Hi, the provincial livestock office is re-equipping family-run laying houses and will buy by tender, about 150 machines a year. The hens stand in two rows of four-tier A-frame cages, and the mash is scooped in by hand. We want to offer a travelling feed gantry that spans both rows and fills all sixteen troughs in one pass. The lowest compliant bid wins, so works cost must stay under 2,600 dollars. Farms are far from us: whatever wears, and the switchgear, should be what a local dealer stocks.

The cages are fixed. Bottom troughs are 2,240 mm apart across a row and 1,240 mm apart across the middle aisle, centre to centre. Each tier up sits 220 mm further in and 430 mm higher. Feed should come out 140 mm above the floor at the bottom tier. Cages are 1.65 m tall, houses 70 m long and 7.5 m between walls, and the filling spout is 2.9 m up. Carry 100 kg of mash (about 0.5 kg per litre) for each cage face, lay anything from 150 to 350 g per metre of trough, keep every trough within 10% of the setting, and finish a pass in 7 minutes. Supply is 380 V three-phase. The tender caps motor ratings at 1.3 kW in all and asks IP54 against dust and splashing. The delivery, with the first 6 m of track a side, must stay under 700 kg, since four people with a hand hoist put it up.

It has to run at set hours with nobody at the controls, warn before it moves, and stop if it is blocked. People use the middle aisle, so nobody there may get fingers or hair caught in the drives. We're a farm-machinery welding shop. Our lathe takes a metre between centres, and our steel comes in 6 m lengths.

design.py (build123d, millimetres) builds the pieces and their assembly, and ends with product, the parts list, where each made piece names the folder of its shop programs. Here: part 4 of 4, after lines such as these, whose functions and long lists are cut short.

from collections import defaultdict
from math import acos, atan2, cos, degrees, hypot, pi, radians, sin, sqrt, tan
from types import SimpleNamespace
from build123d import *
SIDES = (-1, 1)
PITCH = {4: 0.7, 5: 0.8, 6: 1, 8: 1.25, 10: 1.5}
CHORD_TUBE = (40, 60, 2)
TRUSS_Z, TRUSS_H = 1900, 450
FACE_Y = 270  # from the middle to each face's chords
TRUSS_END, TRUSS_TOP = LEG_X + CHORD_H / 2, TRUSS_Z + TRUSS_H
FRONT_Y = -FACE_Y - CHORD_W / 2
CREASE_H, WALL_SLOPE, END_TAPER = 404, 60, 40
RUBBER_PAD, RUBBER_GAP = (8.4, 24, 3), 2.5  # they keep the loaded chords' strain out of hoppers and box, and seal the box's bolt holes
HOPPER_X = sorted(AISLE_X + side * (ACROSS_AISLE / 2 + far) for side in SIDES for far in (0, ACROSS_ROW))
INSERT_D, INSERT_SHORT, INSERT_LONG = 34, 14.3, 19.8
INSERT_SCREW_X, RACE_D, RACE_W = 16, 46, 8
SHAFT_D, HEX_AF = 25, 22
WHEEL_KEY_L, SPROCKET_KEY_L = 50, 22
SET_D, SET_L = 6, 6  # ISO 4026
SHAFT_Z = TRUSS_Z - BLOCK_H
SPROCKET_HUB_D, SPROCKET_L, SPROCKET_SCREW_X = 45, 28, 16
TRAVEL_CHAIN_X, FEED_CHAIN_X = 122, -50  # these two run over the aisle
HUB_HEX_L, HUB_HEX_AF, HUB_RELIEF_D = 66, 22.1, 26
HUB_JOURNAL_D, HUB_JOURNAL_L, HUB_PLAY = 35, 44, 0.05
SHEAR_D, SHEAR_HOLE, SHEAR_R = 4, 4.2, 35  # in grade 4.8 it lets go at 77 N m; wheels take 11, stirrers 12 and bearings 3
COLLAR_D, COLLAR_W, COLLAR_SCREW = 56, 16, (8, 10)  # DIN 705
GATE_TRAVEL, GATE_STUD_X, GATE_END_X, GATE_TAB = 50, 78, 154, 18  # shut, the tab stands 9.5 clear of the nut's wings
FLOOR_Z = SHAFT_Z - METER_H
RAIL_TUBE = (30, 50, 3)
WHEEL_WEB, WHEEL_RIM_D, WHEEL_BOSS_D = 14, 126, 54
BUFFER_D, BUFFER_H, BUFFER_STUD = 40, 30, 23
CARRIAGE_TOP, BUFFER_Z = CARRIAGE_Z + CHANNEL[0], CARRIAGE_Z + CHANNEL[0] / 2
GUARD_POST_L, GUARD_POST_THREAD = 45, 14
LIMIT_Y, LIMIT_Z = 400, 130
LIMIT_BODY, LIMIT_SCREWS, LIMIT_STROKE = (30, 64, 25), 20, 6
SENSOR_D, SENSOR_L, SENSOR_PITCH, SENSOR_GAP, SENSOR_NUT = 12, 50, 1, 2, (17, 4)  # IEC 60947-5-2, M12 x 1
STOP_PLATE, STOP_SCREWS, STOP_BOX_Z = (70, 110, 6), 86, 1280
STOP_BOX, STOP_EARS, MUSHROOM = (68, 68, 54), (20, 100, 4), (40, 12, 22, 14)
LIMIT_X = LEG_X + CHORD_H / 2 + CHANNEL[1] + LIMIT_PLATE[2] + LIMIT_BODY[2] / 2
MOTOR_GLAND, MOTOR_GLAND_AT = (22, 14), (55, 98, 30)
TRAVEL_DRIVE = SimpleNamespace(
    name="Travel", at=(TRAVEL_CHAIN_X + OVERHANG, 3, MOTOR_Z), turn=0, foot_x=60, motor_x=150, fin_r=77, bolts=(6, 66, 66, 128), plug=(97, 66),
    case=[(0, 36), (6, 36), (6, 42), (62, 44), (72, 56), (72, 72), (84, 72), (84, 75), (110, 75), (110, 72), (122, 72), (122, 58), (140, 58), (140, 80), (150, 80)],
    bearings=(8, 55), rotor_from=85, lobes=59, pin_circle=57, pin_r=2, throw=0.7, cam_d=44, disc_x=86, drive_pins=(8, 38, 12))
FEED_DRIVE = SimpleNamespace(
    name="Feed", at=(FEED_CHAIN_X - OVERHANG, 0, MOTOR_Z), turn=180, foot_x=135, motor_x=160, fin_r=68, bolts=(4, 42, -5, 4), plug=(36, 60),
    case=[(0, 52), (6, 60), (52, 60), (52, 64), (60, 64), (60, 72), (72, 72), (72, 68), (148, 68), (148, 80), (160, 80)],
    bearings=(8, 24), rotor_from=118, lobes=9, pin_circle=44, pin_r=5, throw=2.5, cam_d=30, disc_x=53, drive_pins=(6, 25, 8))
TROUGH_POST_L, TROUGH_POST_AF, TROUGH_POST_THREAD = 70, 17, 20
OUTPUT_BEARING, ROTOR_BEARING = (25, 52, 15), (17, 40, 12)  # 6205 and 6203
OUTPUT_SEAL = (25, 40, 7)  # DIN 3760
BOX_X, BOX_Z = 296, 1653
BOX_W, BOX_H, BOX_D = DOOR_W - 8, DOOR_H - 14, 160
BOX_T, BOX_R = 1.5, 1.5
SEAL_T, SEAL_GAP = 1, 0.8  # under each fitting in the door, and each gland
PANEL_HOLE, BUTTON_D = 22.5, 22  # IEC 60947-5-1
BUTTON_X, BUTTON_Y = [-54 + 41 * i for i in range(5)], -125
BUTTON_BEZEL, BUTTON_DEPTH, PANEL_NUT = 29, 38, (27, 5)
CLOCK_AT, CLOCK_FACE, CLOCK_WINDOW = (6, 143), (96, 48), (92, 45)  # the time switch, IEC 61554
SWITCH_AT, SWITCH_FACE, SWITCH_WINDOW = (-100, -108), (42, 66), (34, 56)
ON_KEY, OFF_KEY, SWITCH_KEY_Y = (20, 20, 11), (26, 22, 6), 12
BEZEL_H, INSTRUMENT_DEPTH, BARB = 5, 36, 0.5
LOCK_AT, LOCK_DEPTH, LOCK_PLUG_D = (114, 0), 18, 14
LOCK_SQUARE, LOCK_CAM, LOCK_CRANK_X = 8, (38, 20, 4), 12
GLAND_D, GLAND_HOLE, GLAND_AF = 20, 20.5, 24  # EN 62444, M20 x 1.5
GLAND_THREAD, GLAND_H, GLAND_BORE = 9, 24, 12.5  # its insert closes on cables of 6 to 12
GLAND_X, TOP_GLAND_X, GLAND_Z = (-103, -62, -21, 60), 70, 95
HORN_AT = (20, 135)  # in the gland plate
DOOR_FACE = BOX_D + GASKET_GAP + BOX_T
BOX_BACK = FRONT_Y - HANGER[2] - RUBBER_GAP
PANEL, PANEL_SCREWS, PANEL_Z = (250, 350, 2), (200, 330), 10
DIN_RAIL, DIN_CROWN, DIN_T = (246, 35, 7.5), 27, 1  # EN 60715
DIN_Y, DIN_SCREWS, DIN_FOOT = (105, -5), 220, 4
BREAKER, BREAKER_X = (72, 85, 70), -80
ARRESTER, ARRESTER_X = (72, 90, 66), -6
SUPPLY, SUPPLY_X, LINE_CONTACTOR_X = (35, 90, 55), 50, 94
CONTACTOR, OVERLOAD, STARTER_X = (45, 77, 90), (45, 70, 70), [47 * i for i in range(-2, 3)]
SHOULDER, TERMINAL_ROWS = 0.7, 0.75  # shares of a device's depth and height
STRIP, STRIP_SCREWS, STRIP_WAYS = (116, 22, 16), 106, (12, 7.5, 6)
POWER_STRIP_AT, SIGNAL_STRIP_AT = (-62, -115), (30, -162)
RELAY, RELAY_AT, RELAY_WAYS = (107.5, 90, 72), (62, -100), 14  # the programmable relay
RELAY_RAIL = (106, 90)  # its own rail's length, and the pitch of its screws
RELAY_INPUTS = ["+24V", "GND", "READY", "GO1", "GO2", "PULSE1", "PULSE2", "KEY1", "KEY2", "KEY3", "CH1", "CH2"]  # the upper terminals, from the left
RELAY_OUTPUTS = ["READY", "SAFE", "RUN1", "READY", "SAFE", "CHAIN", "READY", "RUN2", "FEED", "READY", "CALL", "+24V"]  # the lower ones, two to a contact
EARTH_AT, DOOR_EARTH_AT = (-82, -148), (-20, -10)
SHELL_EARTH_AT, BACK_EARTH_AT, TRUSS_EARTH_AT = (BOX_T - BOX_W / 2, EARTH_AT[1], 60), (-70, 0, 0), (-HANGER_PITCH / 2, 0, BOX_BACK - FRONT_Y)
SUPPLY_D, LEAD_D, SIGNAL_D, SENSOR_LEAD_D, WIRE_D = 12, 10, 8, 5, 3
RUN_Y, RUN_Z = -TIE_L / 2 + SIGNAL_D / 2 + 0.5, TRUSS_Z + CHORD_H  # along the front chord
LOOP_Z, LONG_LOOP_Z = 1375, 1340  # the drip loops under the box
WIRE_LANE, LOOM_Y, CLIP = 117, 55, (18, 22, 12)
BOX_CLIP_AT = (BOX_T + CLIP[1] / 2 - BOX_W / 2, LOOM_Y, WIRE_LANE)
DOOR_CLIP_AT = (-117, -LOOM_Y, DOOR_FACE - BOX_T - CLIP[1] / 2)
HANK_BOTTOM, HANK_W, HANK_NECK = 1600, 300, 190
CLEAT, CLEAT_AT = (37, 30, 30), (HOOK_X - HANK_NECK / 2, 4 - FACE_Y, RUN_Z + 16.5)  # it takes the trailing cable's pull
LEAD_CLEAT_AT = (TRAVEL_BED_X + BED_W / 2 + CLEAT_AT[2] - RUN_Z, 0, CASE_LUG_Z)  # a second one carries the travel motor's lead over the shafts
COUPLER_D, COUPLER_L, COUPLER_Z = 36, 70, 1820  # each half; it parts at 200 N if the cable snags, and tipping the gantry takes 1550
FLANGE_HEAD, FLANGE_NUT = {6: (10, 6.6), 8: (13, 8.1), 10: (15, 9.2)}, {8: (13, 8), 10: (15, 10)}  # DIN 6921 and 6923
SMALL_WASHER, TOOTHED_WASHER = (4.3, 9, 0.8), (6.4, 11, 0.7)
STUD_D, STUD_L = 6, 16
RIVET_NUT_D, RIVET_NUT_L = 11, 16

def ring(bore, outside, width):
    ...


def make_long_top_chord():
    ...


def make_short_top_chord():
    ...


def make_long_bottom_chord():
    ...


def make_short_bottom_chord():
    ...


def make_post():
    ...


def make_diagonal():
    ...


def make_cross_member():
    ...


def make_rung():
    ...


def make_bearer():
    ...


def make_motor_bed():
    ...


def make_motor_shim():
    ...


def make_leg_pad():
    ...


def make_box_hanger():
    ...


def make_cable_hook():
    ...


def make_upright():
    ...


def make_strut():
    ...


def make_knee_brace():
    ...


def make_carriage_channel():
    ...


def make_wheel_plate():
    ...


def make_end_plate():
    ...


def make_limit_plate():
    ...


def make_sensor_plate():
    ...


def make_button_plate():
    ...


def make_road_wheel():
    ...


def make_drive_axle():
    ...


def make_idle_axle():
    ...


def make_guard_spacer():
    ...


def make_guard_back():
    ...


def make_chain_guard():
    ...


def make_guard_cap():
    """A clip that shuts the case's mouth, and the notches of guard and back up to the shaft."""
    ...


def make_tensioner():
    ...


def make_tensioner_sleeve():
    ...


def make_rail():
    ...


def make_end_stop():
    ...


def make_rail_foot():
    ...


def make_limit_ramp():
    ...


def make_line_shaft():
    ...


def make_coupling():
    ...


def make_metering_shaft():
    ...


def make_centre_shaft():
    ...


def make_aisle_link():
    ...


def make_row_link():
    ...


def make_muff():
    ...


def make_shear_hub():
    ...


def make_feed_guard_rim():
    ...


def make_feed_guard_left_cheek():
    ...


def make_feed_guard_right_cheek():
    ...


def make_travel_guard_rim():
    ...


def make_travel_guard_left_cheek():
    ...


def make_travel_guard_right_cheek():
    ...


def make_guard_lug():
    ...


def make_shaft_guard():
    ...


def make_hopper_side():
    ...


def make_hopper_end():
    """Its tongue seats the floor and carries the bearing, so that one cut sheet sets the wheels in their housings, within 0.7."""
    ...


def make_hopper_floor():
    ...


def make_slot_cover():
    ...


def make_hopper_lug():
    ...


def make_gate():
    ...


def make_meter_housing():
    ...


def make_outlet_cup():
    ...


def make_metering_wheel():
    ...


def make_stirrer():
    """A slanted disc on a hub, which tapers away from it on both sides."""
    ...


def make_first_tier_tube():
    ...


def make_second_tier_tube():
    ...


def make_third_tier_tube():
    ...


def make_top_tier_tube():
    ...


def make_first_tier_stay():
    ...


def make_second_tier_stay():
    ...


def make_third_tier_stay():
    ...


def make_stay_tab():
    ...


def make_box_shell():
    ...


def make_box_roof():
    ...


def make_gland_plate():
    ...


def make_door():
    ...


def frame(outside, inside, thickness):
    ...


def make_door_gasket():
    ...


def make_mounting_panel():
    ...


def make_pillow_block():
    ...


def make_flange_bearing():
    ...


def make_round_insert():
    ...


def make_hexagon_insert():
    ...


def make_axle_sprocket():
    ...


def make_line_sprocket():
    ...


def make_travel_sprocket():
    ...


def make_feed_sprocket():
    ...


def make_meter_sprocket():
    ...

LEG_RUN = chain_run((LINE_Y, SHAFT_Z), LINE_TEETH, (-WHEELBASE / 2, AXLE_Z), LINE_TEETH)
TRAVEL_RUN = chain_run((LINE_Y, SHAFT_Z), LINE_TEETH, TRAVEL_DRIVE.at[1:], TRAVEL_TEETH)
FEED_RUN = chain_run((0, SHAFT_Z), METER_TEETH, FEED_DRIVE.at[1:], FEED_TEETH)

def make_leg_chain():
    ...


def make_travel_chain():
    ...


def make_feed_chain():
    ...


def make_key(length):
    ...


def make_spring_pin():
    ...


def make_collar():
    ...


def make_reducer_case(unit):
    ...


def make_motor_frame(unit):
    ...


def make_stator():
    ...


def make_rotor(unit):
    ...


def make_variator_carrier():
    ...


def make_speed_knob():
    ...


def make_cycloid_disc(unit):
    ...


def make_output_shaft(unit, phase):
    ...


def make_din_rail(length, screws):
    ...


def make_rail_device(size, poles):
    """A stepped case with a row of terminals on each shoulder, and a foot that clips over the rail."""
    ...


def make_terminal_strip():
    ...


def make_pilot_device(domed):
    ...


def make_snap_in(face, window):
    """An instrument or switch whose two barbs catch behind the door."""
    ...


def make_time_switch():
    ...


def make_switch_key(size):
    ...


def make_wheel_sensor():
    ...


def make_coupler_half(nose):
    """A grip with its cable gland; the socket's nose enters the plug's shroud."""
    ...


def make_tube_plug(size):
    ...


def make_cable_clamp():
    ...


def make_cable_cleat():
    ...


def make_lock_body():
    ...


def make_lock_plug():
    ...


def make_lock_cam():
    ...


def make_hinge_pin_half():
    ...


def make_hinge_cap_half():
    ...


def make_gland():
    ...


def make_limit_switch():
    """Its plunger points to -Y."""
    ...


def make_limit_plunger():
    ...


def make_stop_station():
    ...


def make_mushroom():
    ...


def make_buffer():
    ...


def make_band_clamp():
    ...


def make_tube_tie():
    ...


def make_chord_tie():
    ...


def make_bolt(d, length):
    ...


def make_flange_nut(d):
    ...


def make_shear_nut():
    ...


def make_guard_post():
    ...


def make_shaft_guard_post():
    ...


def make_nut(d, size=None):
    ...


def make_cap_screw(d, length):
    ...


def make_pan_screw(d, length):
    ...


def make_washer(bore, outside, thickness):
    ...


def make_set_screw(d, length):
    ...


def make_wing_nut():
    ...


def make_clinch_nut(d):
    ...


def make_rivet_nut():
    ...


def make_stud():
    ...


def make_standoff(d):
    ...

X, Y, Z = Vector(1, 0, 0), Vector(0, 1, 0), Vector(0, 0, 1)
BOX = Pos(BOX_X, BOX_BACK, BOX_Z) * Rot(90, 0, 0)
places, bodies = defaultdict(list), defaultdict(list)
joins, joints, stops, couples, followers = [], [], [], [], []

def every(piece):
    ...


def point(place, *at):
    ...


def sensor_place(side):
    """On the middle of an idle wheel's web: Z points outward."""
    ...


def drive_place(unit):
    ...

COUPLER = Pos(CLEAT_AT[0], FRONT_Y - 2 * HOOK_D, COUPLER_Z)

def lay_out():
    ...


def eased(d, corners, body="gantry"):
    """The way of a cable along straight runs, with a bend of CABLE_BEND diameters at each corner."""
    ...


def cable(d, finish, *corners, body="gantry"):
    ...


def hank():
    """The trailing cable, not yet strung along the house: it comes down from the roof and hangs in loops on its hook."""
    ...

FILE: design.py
def outside_leads():
    def from_gland(k, z=LOOP_Z):
        """From the terminals, down through a gland, to the foot of its drip loop. Its cores fan out along the strip"""
        x, y = GLAND_X[k], (POWER_STRIP_AT if GLAND_X[k] < 0 else SIGNAL_STRIP_AT)[1]
        return [point(BOX, x, y, terminals), point(BOX, x, y, GLAND_Z), point(BOX, x, z - BOX_Z, GLAND_Z)]

    def into_motor(unit, run):
        return [point(drive_place(unit), unit.motor_x + MOTOR_GLAND_AT[0] - MOTOR_GLAND[1] - back, *MOTOR_GLAND_AT[1:]) for back in (run, 0)]

    def to_station(side):
        return [(side * station_x, RUN_Y, RUN_Z), (side * station_x, RUN_Y, STOP_BOX_Z + STOP_BOX[1] / 2)]

    station_x, inside, over = TRUSS_END + STOP_PLATE[2] + STOP_BOX[2] / 2, RUN_Y + 20, RUN_Z + 15
    behind, terminals, past_cleat = BOX_Z - BOX_H / 2 - 18, PANEL_Z + PANEL[2] + STRIP[2], Vector(CLEAT_AT) + 60 * Y
    tail, roof = point(COUPLER, 0, 0, -COUPLER_Z), point(BOX, TOP_GLAND_X, RUN_Z + SIGNAL_D - BOX_Z, GLAND_Z)
    down, cleat = into_motor(TRAVEL_DRIVE, 43)[0], Vector(LEAD_CLEAT_AT)
    supply = [point(COUPLER, 0, 0, COUPLER_L), tail + Z * past_cleat.Z, past_cleat, (BOX_X + 40, past_cleat.Y, past_cleat.Z), (BOX_X + 40, inside, behind + 200),
              (BOX_X - 80, inside, behind), *reversed(from_gland(2))]
    beside, low, high = PANEL[0] / 2 + SIGNAL_D / 2, SIGNAL_STRIP_AT[1], DIN_Y[0] + SUPPLY[1] / 2
    pale = [point(BOX, TOP_GLAND_X, low, terminals), *(point(BOX, *at, GLAND_Z) for at in ((TOP_GLAND_X, low), (beside, low), (beside, high), (TOP_GLAND_X, high)))]
    leads = [
        {"d": SUPPLY_D, "finish": "black rubber", "through": [*hank(), ["gantry", tail + Z * (HANK_BOTTOM + 120), Z], ["coupler", point(COUPLER, 0, 0, -COUPLER_L), Z]]},
        {"d": SUPPLY_D, "finish": "black rubber", "through": [["coupler", supply[0], Z], *eased(SUPPLY_D, supply)[1:]]},
        cable(LEAD_D, "black rubber", *from_gland(1), (BOX_X - 115, inside, behind), (cleat.X, inside, cleat.Z), (cleat.X, down.Y, cleat.Z), *into_motor(TRAVEL_DRIVE, 43)),
        cable(LEAD_D, "black rubber", *from_gland(0), (BOX_X - 120, inside, behind), (BOX_X - 120, inside, SHAFT_Z - 70), (TRAVEL_CHAIN_X, inside, TRUSS_Z), (TRAVEL_CHAIN_X, inside, over),
              (0, inside, over), *into_motor(FEED_DRIVE, 15)),
        cable(SIGNAL_D, "black rubber", *from_gland(3, LOOP_Z), (BOX_X + 15, BOX_BACK - 70, LONG_LOOP_Z), (BOX_X - 25, BOX_BACK - 40, LONG_LOOP_Z + 10), (BOX_X - 70, RUN_Y, LOOP_Z + 60),
              (BOX_X + 10, RUN_Y, SHAFT_Z), (BOX_X + 10, RUN_Y, RUN_Z), *to_station(-1)),
        cable(SIGNAL_D, "white plastic", *pale, roof, roof + 75 * X, (roof.X + 75, RUN_Y, roof.Z), (roof.X + 200, RUN_Y, RUN_Z), *to_station(1)),
    ]
    for end in SIDES:
        y = end * (RUN_Y + FACE_Y) - FACE_Y
        leads.append(cable(SIGNAL_D, "white plastic", (station_x, y, STOP_BOX_Z - STOP_BOX[1] / 2), (station_x, y, CARRIAGE_TOP + 20), (LIMIT_X, end * LIMIT_Y, CARRIAGE_TOP + 20),
                           (LIMIT_X, end * LIMIT_Y, LIMIT_Z + LIMIT_BODY[1] / 2)))
    for side in SIDES:  # outside and above the limit switches' leads
        sensor, x = point(sensor_place(side), 0, 0, WHEEL_WEB / 2 + SENSOR_GAP + SENSOR_L), side * (station_x + 14)
        leads.append(cable(SENSOR_LEAD_D, "black rubber", (x, -FACE_Y, STOP_BOX_Z - STOP_BOX[1] / 2), (x, -FACE_Y, CARRIAGE_TOP + 40),
                           (side * LIMIT_X, sensor.Y, CARRIAGE_TOP + 40), (side * LIMIT_X, sensor.Y, sensor.Z), sensor))
    return leads


def box_wires():
    face = PANEL_Z + PANEL[2]

    def poles(size, x, row):
        return [(x, DIN_Y[row] + end * TERMINAL_ROWS * size[1] / 2, face + DIN_RAIL[2] + SHOULDER * size[2]) for end in (1, -1)]

    def lane(at):
        return point(BOX, *at[:2], WIRE_LANE)

    def strip(way, at=POWER_STRIP_AT):
        ways, pitch, _ = STRIP_WAYS
        return (at[0] + pitch * (way - (ways + 1) / 2), at[1] + STRIP[1] / 3, face + STRIP[2])

    def signal(way):
        return strip(way, SIGNAL_STRIP_AT)

    def contact(device, side):
        """A device's auxiliary terminals: the contact that opens is on its left, the one that closes on its right, and the coil half way to the right."""
        return [(x + side * 0.4 * CONTACTOR[0], y, z) for x, y, z in device]

    def terminal(way, row):
        """Of the programmable relay: row 0 is the upper one."""
        return (RELAY_AT[0] + RELAY[0] * ((way + 0.5) / RELAY_WAYS - 0.5), RELAY_AT[1] + (0.5 - row) * TERMINAL_ROWS * RELAY[1], face + DIN_RAIL[2] + SHOULDER * RELAY[2])

    inputs = {net: terminal(way, 0) for way, net in enumerate(RELAY_INPUTS)}
    outputs = {net: terminal(way, 1) for way, net in enumerate(RELAY_OUTPUTS)}

    breaker, arrester, supply, line = poles(BREAKER, BREAKER_X, 0), poles(ARRESTER, ARRESTER_X, 0), poles(SUPPLY, SUPPLY_X, 0), poles(CONTACTOR, LINE_CONTACTOR_X, 0)
    forward, reverse, travel_relay, feed, feed_relay = (poles(size, x, 1) for size, x in zip((CONTACTOR, CONTACTOR, OVERLOAD, CONTACTOR, OVERLOAD), STARTER_X))
    earth = (*EARTH_AT, PANEL_Z + STUD_L)
    forward_off, reverse_off, travel_ok, feed_ok = (contact(device, -1) for device in (forward, reverse, travel_relay, feed_relay))
    line_on = contact(line, 1)
    line_coil, forward_coil, reverse_coil, feed_coil = (contact(device, 0.5) for device in (line, forward, reverse, feed))
    circuits = {
        "brown plastic": [(breaker[1], arrester[0]), (breaker[1], supply[0]), (breaker[1], line[0]), (line[1], feed[0]), (feed[0], reverse[0]), (reverse[0], forward[0]),
                          (forward[1], reverse[1]), (reverse[1], travel_relay[0]), (feed[1], feed_relay[0]), (travel_relay[1], strip(6)), (feed_relay[1], strip(1))],
        "blue plastic": [(breaker[1], supply[0]), (supply[1], inputs["GND"]), (inputs["GND"], signal(11)),
                         (inputs["GND"], reverse_coil[1]), (reverse_coil[1], forward_coil[1]), (reverse_coil[1], feed_coil[1]), (feed_coil[1], line_coil[1])],
        "red plastic": [(supply[1], inputs["+24V"]), (inputs["+24V"], signal(7)), (inputs["+24V"], outputs["+24V"]),
                        (inputs["PULSE1"], signal(8)), (inputs["PULSE2"], signal(12)),  # left and right wheel sensor
                        (travel_ok[0], feed_ok[0]), (feed_ok[1], signal(10)), (signal(9), signal(6)), (signal(5), outputs["CHAIN"]),  # stop chain
                        (outputs["SAFE"], line_on[0]), (line_on[1], outputs["READY"]), (line_on[1], line_coil[0]),  # the line contactor holds itself in
                        (outputs["READY"], inputs["READY"]), *((terminal(way, 1), terminal(way + 3, 1)) for way in (0, 1, 3, 6)),  # links between the relay's contacts
                        (outputs["RUN1"], signal(1)), (signal(2), inputs["GO1"]), (inputs["GO1"], reverse_off[1]), (reverse_off[0], forward_coil[0]),  # forward limit and coil
                        (outputs["RUN2"], signal(3)), (signal(4), inputs["GO2"]), (inputs["GO2"], forward_off[1]), (forward_off[0], reverse_coil[0]),  # reverse limit and coil
                        (outputs["FEED"], feed_coil[0])],
        "green plastic": [(strip(8), earth), (arrester[1], earth), (supply[1], earth)]}
    wires = [cable(WIRE_D, finish, point(BOX, *a), lane(a), lane(b), point(BOX, *b)) for finish, pairs in circuits.items() for a, b in pairs]
    shell, back, truss_stud = point(BOX, *SHELL_EARTH_AT) + X * STUD_L, point(BOX, *BACK_EARTH_AT) + Y * STUD_L, point(BOX, *TRUSS_EARTH_AT) + Y * STUD_L
    wires.append(cable(WIRE_D, "green plastic", point(BOX, *earth), point(BOX, *EARTH_AT, SHELL_EARTH_AT[2]), shell))
    wires.append(cable(WIRE_D, "green plastic", back, back + Y * (STUD_L + FRONT_Y - BOX_BACK), truss_stud + Y * STUD_L, truss_stud))
    lamp, stop, *starts = [(x, BUTTON_Y, DOOR_FACE + SEAL_GAP - BUTTON_DEPTH) for x in BUTTON_X]
    switch_in, switch_out, clock = ((x, y + dy, DOOR_FACE + SEAL_GAP - INSTRUMENT_DEPTH) for (x, y), dy in ((SWITCH_AT, 0), (SWITCH_AT, -2 * SWITCH_KEY_Y), (CLOCK_AT, 0)))
    horn = point(BOX, HORN_AT[0], BUTTON_DEPTH - SEAL_GAP - BOX_H / 2, HORN_AT[1])
    for finish, at in (("red plastic", outputs["CALL"]), ("blue plastic", signal(11))):
        end, above = point(BOX, *at), horn + Z * (4 * WIRE_D)
        wires.append(cable(WIRE_D, finish, horn, above, (above.X, BOX_BACK - GLAND_Z, above.Z), (end.X, BOX_BACK - GLAND_Z, end.Z), end))
    to_door = {
        "brown plastic": [(strip(12), switch_in), (breaker[0], switch_out)],
        "blue plastic": [(inputs["GND"], clock), (signal(11), lamp)],
        "red plastic": [(inputs["READY"], lamp), (inputs["+24V"], stop), (travel_ok[1], stop), (outputs["SAFE"], starts[0]),
                        *((inputs[f"KEY{k + 1}"], button) for k, button in enumerate(starts)), *((inputs[net], clock) for net in ("+24V", "READY", "CH1", "CH2"))],
        "green plastic": [(earth, (*DOOR_EARTH_AT, DOOR_FACE - BOX_T - STUD_L))]}
    box_clip, door_clip, bend, rise = point(BOX, *BOX_CLIP_AT), point(BOX, *DOOR_CLIP_AT), 6 * WIRE_D, 4 * WIRE_D
    for finish, pairs in to_door.items():
        for a, b in pairs:  # the loom hangs beside the hinges between two clamps, and twists there
            end = point(BOX, *b)
            fixed = eased(WIRE_D, [point(BOX, *a), lane(a), box_clip + (Z + 1.5 * X) * bend, box_clip + Z * bend, box_clip - Z * CLIP[2]])
            moving = eased(WIRE_D, [door_clip + Z * CLIP[2], door_clip - Z * bend, door_clip + (1.3 * X - Z) * bend,
                                    (door_clip.X + 1.3 * bend, end.Y + rise, door_clip.Z - bend), end + Y * rise, end], "door")
            wires.append({"d": WIRE_D, "finish": finish, "through": fixed + moving})
    for a, b in zip(starts, starts[1:]):
        wires.append(cable(WIRE_D, "red plastic", point(BOX, *a), point(BOX, *a) + Y * rise, point(BOX, *b) + Y * rise, point(BOX, *b), body="door"))
    return wires


# ---------------------------------------------------------------- what each piece is made of, or bought as

STEEL, SHEET, SHAFTING, GALVANISED = "mild steel S235", "steel DC01", "steel C45", "galvanised steel DX51D"
GREEN, BROWN, CREAM, BLUE, SILVER, PALE = "#1c6440 paint", "#5c382b paint", "#d3cdbb paint", "#143f78 paint", "#c9c6c2 paint", "#d6d4ce plastic"
TRAVEL_UNIT = "three-phase gear motor, cycloidal 59:1, 0.75 kW 380 V 2 A, 1400 r/min, foot mounted"
FEED_UNIT = "three-phase gear motor, planetary variator and cycloidal 9:1, 0.55 kW 380 V 1.5 A, 21 to 105 r/min, foot mounted"
ROUND_BLOCK = "pillow block ball bearing UCP205, sealed"
HEXAGON_BLOCK = "pillow block ball bearing P205 with 22 mm hexagon bore insert, sealed"
FLANGE_UNIT = "two-bolt flange ball bearing BLF205 with 22 mm hexagon bore insert, triple-lip seals"
LIMIT_SWITCH = "roller plunger limit switch, 1 NC, 250 V 5 A, IP65"
STOP_STATION = "emergency stop station, latching, 1 NC, 240 V 3 A, IP65"
MAIN_SWITCH = "snap-in push-button main switch 42x66, isolating, 4 pole, 400 V 16 A AC-23, padlockable"
CAM_LOCK = "quarter-turn cabinet lock with keyed wing, M22"


def made(material, finish, *names):
    return {name: {"folder": name.lower().replace(" ", "_"), "material": material, "finish": finish} for name in names}


def bought(name, finish, material, grams, *threads):
    return {"bought": name, "finish": finish, "material": material, "grams": grams, **({"threads": threads} if threads else {})}


def thread(male, d, start, end, pitch=None):
    return {"male": male, "d": d, "pitch": pitch or PITCH[d], "from": start, "to": end}


def set_thread(x, inner, outer, d=SET_D):
    return thread(False, d, (x, 0, -outer / 2), (x, 0, -inner / 2))


def gearmotor_pieces(name, unit, paint, grams):
    kinds = [("reducer", paint, "cast iron"), ("motor", paint, "aluminium"), ("stator", "copper", "steel"), ("rotor", "steel", "steel"), ("output shaft", "steel", "steel"),
             ("cycloid disc", "steel", "steel"), ("output bearing", "steel", "steel"), ("rotor bearing", "steel", "steel"), ("seal", "black rubber", "rubber NBR")]
    return {f"{name} {kind}": bought(unit, finish, material, mass) for (kind, finish, material), mass in zip(kinds, grams)}

def catalogue():
    panel_thread = thread(True, BUTTON_D, (0, 0, 0), (0, 0, -LOCK_DEPTH), 1.5)
    button_thread = thread(True, BUTTON_D, (0, 0, 0), (0, 0, -BUTTON_DEPTH), 1.5)
    hub_thread = set_thread(SPROCKET_SCREW_X, SHAFT_D, SPROCKET_HUB_D)
    standard = {"Nut M6": "ISO4032 M6", "Meter screw": "TAPPING 4.2x19", "Screw M8x25": "ISO4762 M8x25", "Shear screw": "ISO7045 M4x25", "Shear nut": "ISO10511 M4", "Screw M4x30": "ISO4762 M4x30",
                "Screw M4x8": "ISO7045 M4x8", "Set screw": "ISO4026 M6x6", "Collar screw": "ISO4026 M8x10", "Wing nut": "DIN315 M6",
                "Clinch nut M6": "CLINCH M6", "Clinch nut M4": "CLINCH M4", "Washer M4": "ISO7089 M4", "Stud": "STUD M6x16", "Standoff M4": "STANDOFF M4x10"}
    bolt_grams, nut_grams = {(6, 10): 6, (8, 12): 12, (8, 25): 17, (8, 45): 23, (10, 20): 24, (10, 25): 27, (10, 30): 30, (10, 40): 35}, {8: 7, 10: 11}
    return {
        **made(STEEL, GREEN, "Long top chord", "Short top chord", "Long bottom chord", "Short bottom chord", "Post", "Diagonal", "Cross member", "Rung", "Bearer", "Motor bed",
               "Leg pad", "Cable hook", "Upright", "Strut", "Knee brace", "Carriage channel", "Wheel plate", "End plate", "Limit plate", "Sensor plate", "Button plate", "Guard spacer", "Guard back", "Hopper lug"),
        **made(SHEET, GREEN, "Hopper side", "Hopper end", "Hopper floor", "Chain guard", "Guard cap"),
        **made(STEEL, BROWN, "Box hanger", "Stay tab"),
        **made("structural steel S355", "#55524e paint", "First tier stay", "Second tier stay", "Third tier stay"),
        **made(STEEL, "#55524e paint", "Rail", "Rail foot", "End stop", "Limit ramp"),
        **made("cast iron", "dark grey paint", "Road wheel"),
        **made(SHAFTING, "blackened steel", "Drive axle", "Idle axle", "Coupling", "Shear hub"),
        **made(SHAFTING, GREEN, "Line shaft"),  # painted only once its bearings and sprockets are on
        **made(SHAFTING, GREEN, "Aisle link", "Row link", "Muff"),
        **made(SHAFTING, "zinc steel", "Metering shaft", "Centre shaft"),
        **made("acetal (POM)", "black plastic", "Tensioner"),
        **made(STEEL, "zinc steel", "Tensioner sleeve"),
        **made("PP-GF30", PALE, "Meter housing", "Outlet cup"),
        **made("TPU", "white plastic", "Metering wheel", "Stirrer"),
        **made("LDPE", PALE, "First tier tube", "Second tier tube", "Third tier tube", "Top tier tube"),
        **made(GALVANISED, "zinc steel", "Gate", "Slot cover", "Mounting panel", "Motor shim"),
        **made(SHEET, CREAM, "Box shell", "Box roof", "Gland plate", "Door"),
        **made("foam", "black foam", "Door gasket"),
        **made(SHEET, "dark grey paint", "Feed guard rim", "Feed guard left cheek", "Feed guard right cheek", "Travel guard rim", "Travel guard left cheek", "Travel guard right cheek"),
        **made(STEEL, "dark grey paint", "Guard lug"),
        **made(SHEET, GREEN, "Shaft guard"),
        **gearmotor_pieces("Travel", TRAVEL_UNIT, BLUE, (11000, 3100, 4700, 2400, 1100, 570, 130, 65, 10)),
        **gearmotor_pieces("Feed", FEED_UNIT, SILVER, (11000, 3000, 4200, 2300, 600, 260, 130, 65, 10)),
        "Variator carrier": bought(FEED_UNIT, "steel", "steel", 900),
        "Speed knob": bought(FEED_UNIT, "black plastic", "bakelite", 180),
        "Round pillow block": bought(ROUND_BLOCK, GREEN, "cast iron", 680),
        "Round bearing insert": bought(ROUND_BLOCK, "steel", "steel", 130, set_thread(INSERT_SCREW_X, SHAFT_D, INSERT_D)),
        "Hexagon pillow block": bought(HEXAGON_BLOCK, GREEN, "cast iron", 680),
        "Hexagon bearing insert": bought(HEXAGON_BLOCK, "steel", "steel", 150, set_thread(INSERT_SCREW_X, HUB_HEX_AF, INSERT_D)),
        "Flange bearing": bought(FLANGE_UNIT, GREEN, "cast iron", 330),
        "Flange bearing insert": bought(FLANGE_UNIT, "steel", "steel", 150, set_thread(INSERT_SCREW_X, HUB_HEX_AF, INSERT_D)),
        "Axle sprocket": bought("sprocket 08B-1, 18 hardened teeth, bore 25 with keyway", "blackened steel", "steel", 380, hub_thread),
        "Line sprocket": bought("sprocket 08B-1, 18 hardened teeth, bore 25 with cross hole", "blackened steel", "steel", 380),
        "Travel sprocket": bought("sprocket 08B-1, 19 hardened teeth, bore 25 with keyway", "blackened steel", "steel", 400, hub_thread),
        "Feed sprocket": bought("sprocket 08B-1, 27 hardened teeth, bore 25 with keyway", "blackened steel", "steel", 660, hub_thread),
        "Meter sprocket": bought("shear pin sprocket 08B-1, 38 hardened teeth, bore 35", "blackened steel", "steel", 1190),
        "Leg chain": bought(f"roller chain 08B-1, {len(LEG_RUN.rollers)} links", "blackened steel", "steel", 2750),
        "Travel chain": bought(f"roller chain 08B-1, {len(TRAVEL_RUN.rollers)} links", "blackened steel", "steel", 530),
        "Feed chain": bought(f"roller chain 08B-1, {len(FEED_RUN.rollers)} links", "blackened steel", "steel", 580),
        "Wheel key": bought("parallel key DIN 6885 A 8x7x50", "steel", "steel", 21),
        "Sprocket key": bought("parallel key DIN 6885 A 8x7x22", "steel", "steel", 9),
        "Spring pin": bought("spring pin ISO 8752 8x45", "blackened steel", "spring steel", 11),
        "Collar": bought("shaft collar DIN 705 A 35", "zinc steel", "steel", 180, set_thread(COLLAR_W / 2, HUB_JOURNAL_D, COLLAR_D, COLLAR_SCREW[0])),
        "Buffer": bought("rubber buffer 40x30 with M8 stud", "black rubber", "rubber NR", 65, thread(True, 8, (0, 0, 0), (0, 0, -BUFFER_STUD))),
        "Band clamp": bought("worm drive hose clamp 32-50, DIN 3017", "stainless steel", "stainless steel", 20),
        "Tube tie": bought("cable tie 4.8x200", "white plastic", "PA6", 1),
        "Chord tie": bought("cable tie 4.8x250", "white plastic", "PA6", 1.5),
        "Chord plug": bought("ribbed plug for tube 60x40x2", "black plastic", "LDPE", 12),
        "Stop plug": bought("ribbed plug for tube 50x30x3", "black plastic", "LDPE", 9),
        "Wheel sensor": bought("inductive proximity sensor M12x50, range 4, PNP, 24 V 200 mA, IP67", "nickel", "brass", 30, thread(True, SENSOR_D, (0, 0, 0), (0, 0, SENSOR_L), SENSOR_PITCH)),
        "Sensor nut": bought("sensor lock nut M12x1", "nickel", "brass", 4, thread(False, SENSOR_D, (0, 0, 0), (0, 0, SENSOR_NUT[1]), SENSOR_PITCH)),
        "Supply plug": bought("keyed breakaway cable plug, 5 pole, 400 V 16 A, IP67", "black plastic", "PA6 V0", 70),
        "Supply socket": bought("keyed breakaway cable socket, 5 pole, 400 V 16 A, IP67", "black plastic", "PA6 V0", 80),
        "Limit switch": bought(LIMIT_SWITCH, "#2f6f9a paint", "zinc", 120),
        "Limit plunger": bought(LIMIT_SWITCH, "steel", "steel", 25),
        "Stop station": bought(STOP_STATION, "yellow plastic", "PC", 150),
        "Stop mushroom": bought(STOP_STATION, "red plastic", "PC", 25),
        "Breaker": bought("earth-leakage circuit breaker RCBO, 4 pole, 400 V 10 A 30 mA", "white plastic", "PA6 V0", 450),
        "Surge arrester": bought("surge arrester type 2, 4 pole, 385 V 20 kA", "light grey plastic", "PA6 V0", 400),
        "Power supply": bought("DIN rail power supply 220 V to 24 V 1.5 A 36 W", "dark grey plastic", "PC V0", 120),
        "Contactor": bought("contactor 3 pole 400 V 9 A, coil 24 V DC 2.4 W, 1 NO and 1 NC", "light grey plastic", "PA6 V0", 480),
        "Overload relay": bought("thermal overload relay 1.4 to 2.5 A 400 V with rail base", "dark grey plastic", "PA6 V0", 200),
        "DIN rail": bought("DIN rail TS35x7.5, 246 long", "zinc steel", "steel", 85),
        "Short DIN rail": bought("DIN rail TS35x7.5, 106 long", "zinc steel", "steel", 37),
        "Programmable relay": bought("programmable relay 24 V DC 4 W, 12 inputs, 6 relay outputs 8 A, with memory card", "light grey plastic", "PC V0", 300),
        "Terminal strip": bought("terminal strip 12 way, 450 V 20 A", "white plastic", "PA6 V0", 60),
        "Lamp": bought("22 mm pilot lamp, red LED, 24 V 20 mA", "#ff5a36 plastic", "PC", 20, button_thread),
        "Stop button": bought("22 mm latching stop push button, red, 1 NC, 240 V 3 A", "#c0281e plastic", "PC", 25, button_thread),
        "Start button": bought("22 mm push button, green, 1 NO, 240 V 3 A", "#3f9a55 plastic", "PC", 25, button_thread),
        "Panel nut": bought("panel nut M22x1.5", "black plastic", "PA6", 3, thread(False, BUTTON_D, (0, 0, 0), (0, 0, PANEL_NUT[1]), 1.5)),
        "Time switch": bought("digital time switch 96x48, 24 V 2 W, two channels with pulse programs, battery-backed clock, snap-in", "#4a4440 plastic", "ABS V0", 130),
        "Horn": bought("22 mm panel buzzer, 95 dB, 24 V 20 mA, IP65", "#c0281e plastic", "PC", 20, button_thread),
        "Main switch": bought(MAIN_SWITCH, "white plastic", "PA6 V0", 60),
        "On key": bought(MAIN_SWITCH, "black plastic", "PA6 V0", 4),
        "Off key": bought(MAIN_SWITCH, "#d9857a plastic", "PA6 V0", 4),
        "Lock body": bought(CAM_LOCK, "chrome", "zinc", 25, panel_thread),
        "Lock plug": bought(CAM_LOCK, "chrome", "zinc", 28, thread(False, 4, (0, 0, -LOCK_DEPTH - LOCK_CAM[2]), (0, 0, -1))),
        "Lock cam": bought("cranked cam for a quarter-turn lock, 8 mm square", "zinc steel", "steel", 8),
        "Hinge pin half": bought("weld-on lift-off hinge 9x48, pin half", CREAM, STEEL, 25),
        "Hinge cap half": bought("weld-on lift-off hinge 9x48, cap half", CREAM, STEEL, 10),
        "Earth stud": bought("weld stud ISO 13918 PT M6x16", "copper", STEEL, 4, thread(True, STUD_D, (0, 0, 0), (0, 0, STUD_L))),
        "Rivet nut": bought("blind rivet nut M8, steel, knurled, flush head", "zinc steel", "steel", 5, thread(False, 8, (0, 0, 0), (0, 0, RIVET_NUT_L))),
        "Toothed washer": bought("toothed lock washer DIN 6798 A 6.4", "zinc steel", "spring steel", 0.4),
        "Cable clamp": bought("self-adhesive cable clamp 18", "white plastic", "PA6", 1),
        "Gland": bought("cable gland M20x1.5, IP68", "black plastic", "PA6", 10, thread(True, GLAND_D, (0, 0, 0), (0, 0, -GLAND_THREAD), 1.5)),
        "Gland nut": bought("gland lock nut M20x1.5", "black plastic", "PA6", 2, thread(False, GLAND_D, (0, 0, 0), (0, 0, PANEL_NUT[1]), 1.5)),
        "Gland seal": bought("gland sealing washer M20", "black rubber", "rubber EPDM", 0.2),
        "Button seal": bought("panel sealing washer 22x29x1", "black rubber", "rubber EPDM", 0.3),
        "Meter seal": bought("panel gasket for a 96x48 instrument", "black rubber", "rubber EPDM", 0.6),
        "Switch seal": bought("panel gasket 42x66", "black rubber", "rubber EPDM", 1),
        "Rubber pad": bought("rubber washer 8.4x24x3, 80 Shore A", "black rubber", "rubber EPDM", 1.5),
        "Cable cleat": bought("cable clamp DIN 3015-1 for 12 mm, with weld plate", "black plastic", STEEL, 70),
        "Guard post": bought("hexagon spacer M8x45, male and female", "zinc steel", "steel", 50, thread(True, 8, (0, 0, 0), (0, 0, -GUARD_POST_THREAD)),
                             thread(False, 8, (0, 0, GUARD_POST_L), (0, 0, GUARD_POST_L - GUARD_POST_THREAD))),
        "Shaft guard post": bought("hexagon spacer M10x70, male and female", "zinc steel", "steel", 135, thread(True, 10, (0, 0, 0), (0, 0, -TROUGH_POST_THREAD)),
                                   thread(False, 10, (0, 0, TROUGH_POST_L), (0, 0, TROUGH_POST_L - TROUGH_POST_THREAD))),
        **{f"Bolt M{d}x{length}": bought(f"serrated flange bolt DIN 6921 M{d}x{length}, 8.8", "zinc steel", "steel", grams, thread(True, d, (0, 0, 0), (0, 0, -length)))
           for (d, length), grams in bolt_grams.items()},
        **{f"Nut M{d}": bought(f"serrated flange nut DIN 6923 M{d}", "zinc steel", "steel", grams, thread(False, d, (0, 0, 0), (0, 0, FLANGE_NUT[d][1]))) for d, grams in nut_grams.items()},
        **{name: {"bought": number} for name, number in standard.items()},
    }


def copies(name, piece):
    return [place * piece for place in places[name]]


if __name__ == "__main__":
    order = lay_out()
    assembly = Compound(children=[
        *copies("Rail", make_rail()),  # Rail
        *copies("Rail foot", make_rail_foot()),  # Rail foot
        *copies("End stop", make_end_stop()),  # End stop
        *copies("Stop plug", make_tube_plug(RAIL_TUBE)),  # Stop plug
        *copies("Limit ramp", make_limit_ramp()),  # Limit ramp
        *copies("Upright", make_upright()),  # Upright
        *copies("Rung", make_rung()),  # Rung
        *copies("Carriage channel", make_carriage_channel()),  # Carriage channel
        *copies("Wheel plate", make_wheel_plate()),  # Wheel plate
        *copies("Strut", make_strut()),  # Strut
        *copies("End plate", make_end_plate()),  # End plate
        *copies("Knee brace", make_knee_brace()),  # Knee brace
        *copies("Leg pad", make_leg_pad()),  # Leg pad
        *copies("Guard spacer", make_guard_spacer()),  # Guard spacer
        *copies("Button plate", make_button_plate()),  # Button plate
        *copies("Limit plate", make_limit_plate()),  # Limit plate
        *copies("Sensor plate", make_sensor_plate()),  # Sensor plate
        *copies("Wheel sensor", make_wheel_sensor()),  # Wheel sensor
        *copies("Sensor nut", make_nut(SENSOR_D, SENSOR_NUT)),  # Sensor nut
        *copies("Buffer", make_buffer()),  # Buffer
        *copies("Road wheel", make_road_wheel()),  # Road wheel
        *copies("Drive axle", make_drive_axle()),  # Drive axle
        *copies("Idle axle", make_idle_axle()),  # Idle axle
        *copies("Guard back", make_guard_back()),  # Guard back
        *copies("Guard post", make_guard_post()),  # Guard post
        *copies("Chain guard", make_chain_guard()),  # Chain guard
        *copies("Guard cap", make_guard_cap()),  # Guard cap
        *copies("Feed guard rim", make_feed_guard_rim()),  # Feed guard rim
        *copies("Feed guard left cheek", make_feed_guard_left_cheek()),  # Feed guard left cheek
        *copies("Feed guard right cheek", make_feed_guard_right_cheek()),  # Feed guard right cheek
        *copies("Travel guard rim", make_travel_guard_rim()),  # Travel guard rim
        *copies("Travel guard left cheek", make_travel_guard_left_cheek()),  # Travel guard left cheek
        *copies("Travel guard right cheek", make_travel_guard_right_cheek()),  # Travel guard right cheek
        *copies("Guard lug", make_guard_lug()),  # Guard lug
        *copies("Shaft guard", make_shaft_guard()),  # Shaft guard
        *copies("Shaft guard post", make_shaft_guard_post()),  # Shaft guard post
        *copies("Tensioner", make_tensioner()),  # Tensioner
        *copies("Tensioner sleeve", make_tensioner_sleeve()),  # Tensioner sleeve
        *copies("Long top chord", make_long_top_chord()),  # Long top chord
        *copies("Short top chord", make_short_top_chord()),  # Short top chord
        *copies("Long bottom chord", make_long_bottom_chord()),  # Long bottom chord
        *copies("Short bottom chord", make_short_bottom_chord()),  # Short bottom chord
        *copies("Chord plug", make_tube_plug(CHORD_TUBE)),  # Chord plug
        *copies("Post", make_post()),  # Post
        *copies("Diagonal", make_diagonal()),  # Diagonal
        *copies("Cross member", make_cross_member()),  # Cross member
        *copies("Bearer", make_bearer()),  # Bearer
        *copies("Motor bed", make_motor_bed()),  # Motor bed
        *copies("Motor shim", make_motor_shim()),  # Motor shim
        *copies("Box hanger", make_box_hanger()),  # Box hanger
        *copies("Cable hook", make_cable_hook()),  # Cable hook
        *copies("Hopper floor", make_hopper_floor()),  # Hopper floor
        *copies("Hopper side", make_hopper_side()),  # Hopper side
        *copies("Hopper end", make_hopper_end()),  # Hopper end
        *copies("Hopper lug", make_hopper_lug()),  # Hopper lug
        *copies("Slot cover", make_slot_cover()),  # Slot cover
        *copies("Rubber pad", make_washer(*RUBBER_PAD)),  # Rubber pad
        *copies("Gate", make_gate()),  # Gate
        *copies("Meter housing", make_meter_housing()),  # Meter housing
        *copies("Metering wheel", make_metering_wheel()),  # Metering wheel
        *copies("Stirrer", make_stirrer()),  # Stirrer
        *copies("Outlet cup", make_outlet_cup()),  # Outlet cup
        *copies("First tier tube", make_first_tier_tube()),  # First tier tube
        *copies("Second tier tube", make_second_tier_tube()),  # Second tier tube
        *copies("Third tier tube", make_third_tier_tube()),  # Third tier tube
        *copies("Top tier tube", make_top_tier_tube()),  # Top tier tube
        *copies("Stay tab", make_stay_tab()),  # Stay tab
        *copies("First tier stay", make_first_tier_stay()),  # First tier stay
        *copies("Second tier stay", make_second_tier_stay()),  # Second tier stay
        *copies("Third tier stay", make_third_tier_stay()),  # Third tier stay
        *copies("Band clamp", make_band_clamp()),  # Band clamp
        *copies("Tube tie", make_tube_tie()),  # Tube tie
        *copies("Chord tie", make_chord_tie()),  # Chord tie
        *copies("Metering shaft", make_metering_shaft()),  # Metering shaft
        *copies("Centre shaft", make_centre_shaft()),  # Centre shaft
        *copies("Aisle link", make_aisle_link()),  # Aisle link
        *copies("Row link", make_row_link()),  # Row link
        *copies("Muff", make_muff()),  # Muff
        *copies("Shear hub", make_shear_hub()),  # Shear hub
        *copies("Collar", make_collar()),  # Collar
        *copies("Line shaft", make_line_shaft()),  # Line shaft
        *copies("Coupling", make_coupling()),  # Coupling
        *copies("Spring pin", make_spring_pin()),  # Spring pin
        *copies("Axle sprocket", make_axle_sprocket()),  # Axle sprocket
        *copies("Line sprocket", make_line_sprocket()),  # Line sprocket
        *copies("Travel sprocket", make_travel_sprocket()),  # Travel sprocket
        *copies("Feed sprocket", make_feed_sprocket()),  # Feed sprocket
        *copies("Meter sprocket", make_meter_sprocket()),  # Meter sprocket
        *copies("Leg chain", make_leg_chain()),  # Leg chain
        *copies("Travel chain", make_travel_chain()),  # Travel chain
        *copies("Feed chain", make_feed_chain()),  # Feed chain
        *copies("Round pillow block", make_pillow_block()),  # Round pillow block
        *copies("Round bearing insert", make_round_insert()),  # Round bearing insert
        *copies("Hexagon pillow block", make_pillow_block()),  # Hexagon pillow block
        *copies("Hexagon bearing insert", make_hexagon_insert()),  # Hexagon bearing insert
        *copies("Flange bearing", make_flange_bearing()),  # Flange bearing
        *copies("Flange bearing insert", make_hexagon_insert()),  # Flange bearing insert
        *copies("Wheel key", make_key(WHEEL_KEY_L)),  # Wheel key
        *copies("Sprocket key", make_key(SPROCKET_KEY_L)),  # Sprocket key
        *copies("Travel reducer", make_reducer_case(TRAVEL_DRIVE)),  # Travel reducer
        *copies("Travel motor", make_motor_frame(TRAVEL_DRIVE)),  # Travel motor
        *copies("Travel stator", make_stator()),  # Travel stator
        *copies("Travel rotor", make_rotor(TRAVEL_DRIVE)),  # Travel rotor
        *copies("Travel cycloid disc", make_cycloid_disc(TRAVEL_DRIVE)),  # Travel cycloid disc
        *copies("Travel output shaft", make_output_shaft(TRAVEL_DRIVE, TRAVEL_RUN.phase)),  # Travel output shaft
        *copies("Travel output bearing", ring(*OUTPUT_BEARING)),  # Travel output bearing
        *copies("Travel rotor bearing", ring(*ROTOR_BEARING)),  # Travel rotor bearing
        *copies("Travel seal", ring(*OUTPUT_SEAL)),  # Travel seal
        *copies("Feed reducer", make_reducer_case(FEED_DRIVE)),  # Feed reducer
        *copies("Feed motor", make_motor_frame(FEED_DRIVE)),  # Feed motor
        *copies("Feed stator", make_stator()),  # Feed stator
        *copies("Feed rotor", make_rotor(FEED_DRIVE)),  # Feed rotor
        *copies("Feed cycloid disc", make_cycloid_disc(FEED_DRIVE)),  # Feed cycloid disc
        *copies("Feed output shaft", make_output_shaft(FEED_DRIVE, -FEED_RUN.phase)),  # Feed output shaft
        *copies("Feed output bearing", ring(*OUTPUT_BEARING)),  # Feed output bearing
        *copies("Feed rotor bearing", ring(*ROTOR_BEARING)),  # Feed rotor bearing
        *copies("Feed seal", ring(*OUTPUT_SEAL)),  # Feed seal
        *copies("Variator carrier", make_variator_carrier()),  # Variator carrier
        *copies("Speed knob", make_speed_knob()),  # Speed knob
        *copies("Box shell", make_box_shell()),  # Box shell
        *copies("Box roof", make_box_roof()),  # Box roof
        *copies("Gland plate", make_gland_plate()),  # Gland plate
        *copies("Door", make_door()),  # Door
        *copies("Door gasket", make_door_gasket()),  # Door gasket
        *copies("Hinge pin half", make_hinge_pin_half()),  # Hinge pin half
        *copies("Hinge cap half", make_hinge_cap_half()),  # Hinge cap half
        *copies("Lock body", make_lock_body()),  # Lock body
        *copies("Lock plug", make_lock_plug()),  # Lock plug
        *copies("Lock cam", make_lock_cam()),  # Lock cam
        *copies("Gland", make_gland()),  # Gland
        *copies("Gland seal", make_washer(GLAND_D, GLAND_AF, SEAL_T)),  # Gland seal
        *copies("Button seal", make_washer(BUTTON_D, BUTTON_BEZEL, SEAL_T)),  # Button seal
        *copies("Meter seal", frame(CLOCK_FACE, CLOCK_WINDOW, SEAL_T)),  # Meter seal
        *copies("Switch seal", frame(SWITCH_FACE, SWITCH_WINDOW, SEAL_T)),  # Switch seal
        *copies("Cable cleat", make_cable_cleat()),  # Cable cleat
        *copies("Supply plug", make_coupler_half(nose=False)),  # Supply plug
        *copies("Supply socket", make_coupler_half(nose=True)),  # Supply socket
        *copies("Mounting panel", make_mounting_panel()),  # Mounting panel
        *copies("DIN rail", make_din_rail(DIN_RAIL[0], DIN_SCREWS)),  # DIN rail
        *copies("Short DIN rail", make_din_rail(*RELAY_RAIL)),  # Short DIN rail
        *copies("Programmable relay", make_rail_device(RELAY, RELAY_WAYS)),  # Programmable relay
        *copies("Terminal strip", make_terminal_strip()),  # Terminal strip
        *copies("Limit switch", make_limit_switch()),  # Limit switch
        *copies("Limit plunger", make_limit_plunger()),  # Limit plunger
        *copies("Stop station", make_stop_station()),  # Stop station
        *copies("Stop mushroom", make_mushroom()),  # Stop mushroom
        *copies("Breaker", make_rail_device(BREAKER, 4)),  # Breaker
        *copies("Surge arrester", make_rail_device(ARRESTER, 4)),  # Surge arrester
        *copies("Power supply", make_rail_device(SUPPLY, 4)),  # Power supply
        *copies("Contactor", make_rail_device(CONTACTOR, 5)),  # Contactor
        *copies("Overload relay", make_rail_device(OVERLOAD, 3)),  # Overload relay
        *copies("Lamp", make_pilot_device(domed=True)),  # Lamp
        *copies("Stop button", make_pilot_device(domed=False)),  # Stop button
        *copies("Start button", make_pilot_device(domed=False)),  # Start button
        *copies("Horn", make_pilot_device(domed=False)),  # Horn
        *copies("Time switch", make_time_switch()),  # Time switch
        *copies("Main switch", make_snap_in(SWITCH_FACE, SWITCH_WINDOW)),  # Main switch
        *copies("On key", make_switch_key(ON_KEY)),  # On key
        *copies("Off key", make_switch_key(OFF_KEY)),  # Off key
        *copies("Cable clamp", make_cable_clamp()),  # Cable clamp
        *copies("Panel nut", make_nut(BUTTON_D, PANEL_NUT)),  # Panel nut
        *copies("Gland nut", make_nut(GLAND_D, PANEL_NUT)),  # Gland nut
        *copies("Bolt M10x40", make_bolt(10, 40)),  # Bolt M10x40
        *copies("Bolt M10x30", make_bolt(10, 30)),  # Bolt M10x30
        *copies("Bolt M10x25", make_bolt(10, 25)),  # Bolt M10x25
        *copies("Bolt M10x20", make_bolt(10, 20)),  # Bolt M10x20
        *copies("Rivet nut", make_rivet_nut()),  # Rivet nut
        *copies("Bolt M8x45", make_bolt(8, 45)),  # Bolt M8x45
        *copies("Bolt M8x25", make_bolt(8, 25)),  # Bolt M8x25
        *copies("Bolt M8x12", make_bolt(8, 12)),  # Bolt M8x12
        *copies("Bolt M6x10", make_bolt(6, 10)),  # Bolt M6x10
        *copies("Nut M10", make_flange_nut(10)),  # Nut M10
        *copies("Nut M8", make_flange_nut(8)),  # Nut M8
        *copies("Nut M6", make_nut(6)),  # Nut M6
        *copies("Screw M8x25", make_cap_screw(8, 25)),  # Screw M8x25
        *copies("Meter screw", make_pan_screw(4.2, 19)),  # Meter screw
        *copies("Shear screw", make_pan_screw(SHEAR_D, 25)),  # Shear screw
        *copies("Shear nut", make_shear_nut()),  # Shear nut
        *copies("Screw M4x30", make_cap_screw(4, 30)),  # Screw M4x30
        *copies("Screw M4x8", make_pan_screw(4, 8)),  # Screw M4x8
        *copies("Washer M4", make_washer(*SMALL_WASHER)),  # Washer M4
        *copies("Toothed washer", make_washer(*TOOTHED_WASHER)),  # Toothed washer
        *copies("Set screw", make_set_screw(SET_D, SET_L)),  # Set screw
        *copies("Collar screw", make_set_screw(*COLLAR_SCREW)),  # Collar screw
        *copies("Wing nut", make_wing_nut()),  # Wing nut
        *copies("Clinch nut M6", make_clinch_nut(6)),  # Clinch nut M6
        *copies("Clinch nut M4", make_clinch_nut(4)),  # Clinch nut M4
        *copies("Stud", make_stud()),  # Stud
        *copies("Earth stud", make_stud()),  # Earth stud
        *copies("Standoff M4", make_standoff(4)),  # Standoff M4
    ])

    product = {
        "name": "Travelling feed gantry for two rows of four-tier layer cages",
        "yearly": 150,
        "pieces": catalogue(),
        "bodies": bodies,
        # Welds are MIG fillets, unbroken on the hoppers and the box, stitched on the chain cases; earth studs are stud-welded. Set screws, the flange bearings' screws and bolts on rubber are set in threadlocker.
        "joins": joins,  # pressed nuts, studs and standoffs clinch into their sheet, spring pins are oversize, and rivet nuts are upset
        "joints": joints,
        "stops": stops,
        "couples": couples,
        "followers": followers,
        "drives": [
            # 5.1 N m x 59 x 18/19 on wheels of 150, less a fifth for reducer and chains; 11.8 m/min. Loaded, it rolls with 200 N and its wheels slip at about 900.
            {"joint": "travel", "by": ["Travel stator-1", "Travel rotor-1"], "rated": 3000, "peak": 6000, "speed": 196, "brake": False},
            # at the variator's fastest setting: 4.4 N m x 9 x 38/27, less losses; 15 to 75 r/min, which lays 1.2 to 6 kg in 12 m of each trough
            {"joint": "metering", "by": ["Feed stator-1", "Feed rotor-1"], "rated": 48, "peak": 95, "speed": 450, "brake": False},
        ],
        "tools": [{"on": floor, "at": (x, 0, FLOOR_Z + CREASE_H), "payload_kg": 100} for floor, x in zip(every("Hopper floor"), HOPPER_X)],
        # Supply rails. 380 V three-phase, 3.6 A running, 20 A at start: from the house by the 5 x 1.5 trailing cable and its breakaway plug, through the terminal strip,
        #   the padlockable main switch, which breaks all phases and the neutral, and the 10 A breaker. The motors take it through contactor 1, the line contactor.
        #   220 V, 0.2 A: one phase and neutral from the breaker to the power supply. 24 V, 0.6 A of its 1.5 A: programmable relay, time switch, sensors, horn, lamp and coils.
        # Travel motor, 2 A: contactors 2 and 3, which lock each other out, overload relay 1, 4 x 1.5 lead through gland 2. No brake.
        # Feed motor, 1.5 A: contactor 4, overload relay 2, 4 x 1.5 lead through gland 1. No brake, no encoder. Both motors turn their own fans.
        # Stop chain: door button, left station (gland 4), right station (pale lead), both overload contacts and the programmable relay's stall contact, in series, feed all four coils.
        #   The line contactor holds itself in behind it and lights the lamp: after a stop, a stall or a power cut nothing starts until a green button is pressed.
        # Green buttons: forward, reverse, and feed for as long as it is held, to set the variator or weigh a dose at rest. Otherwise the feed runs with the travel.
        #   The relay reads them, and sounds the horn for 5 s before it starts anything.
        # Each limit switch lies in its own direction's coil, by the pale lead and the right station; the relay reads the line behind it, and stops the feed with the travel.
        # Wheel sensors: on both idle wheels, by their stations' leads to the relay, which opens the stop chain when either gives no pulse for 0.8 s of drive.
        # Time switch: a pulse of 8 s on one channel calls the outward run, on the other the return; the relay sounds the horn for 5 s before it starts either.
        # Earth: studs on the panel, the shell, the door and the truss, a core to each motor, and the 24 V rail's minus. The box sheds its 26 W at 10 K above the room.
        "cables": outside_leads() + box_wires(),
        "order": order,  # each weldment is painted before anything is screwed to it
        "show": [
            {"move": {f"gate {k + 1}": GATE_TRAVEL / 2 for k in range(len(places["Gate"]))}, "seconds": 0.5},
            {"move": {"speed knob": 360, "metering": 265}, "seconds": 1, "steady": True},
            {"move": {"travel": -1150, "metering": 1855}, "seconds": 6, "steady": True},
        ],
        "carries": [{"on": [floor], "newtons": 980} for floor in every("Hopper floor")],
        "stands": False,
        "mounted": every("Rail foot"),
        "spec": {"grams": 590000, "volts": 380, "watts": 1300, "ip": 54},
    }
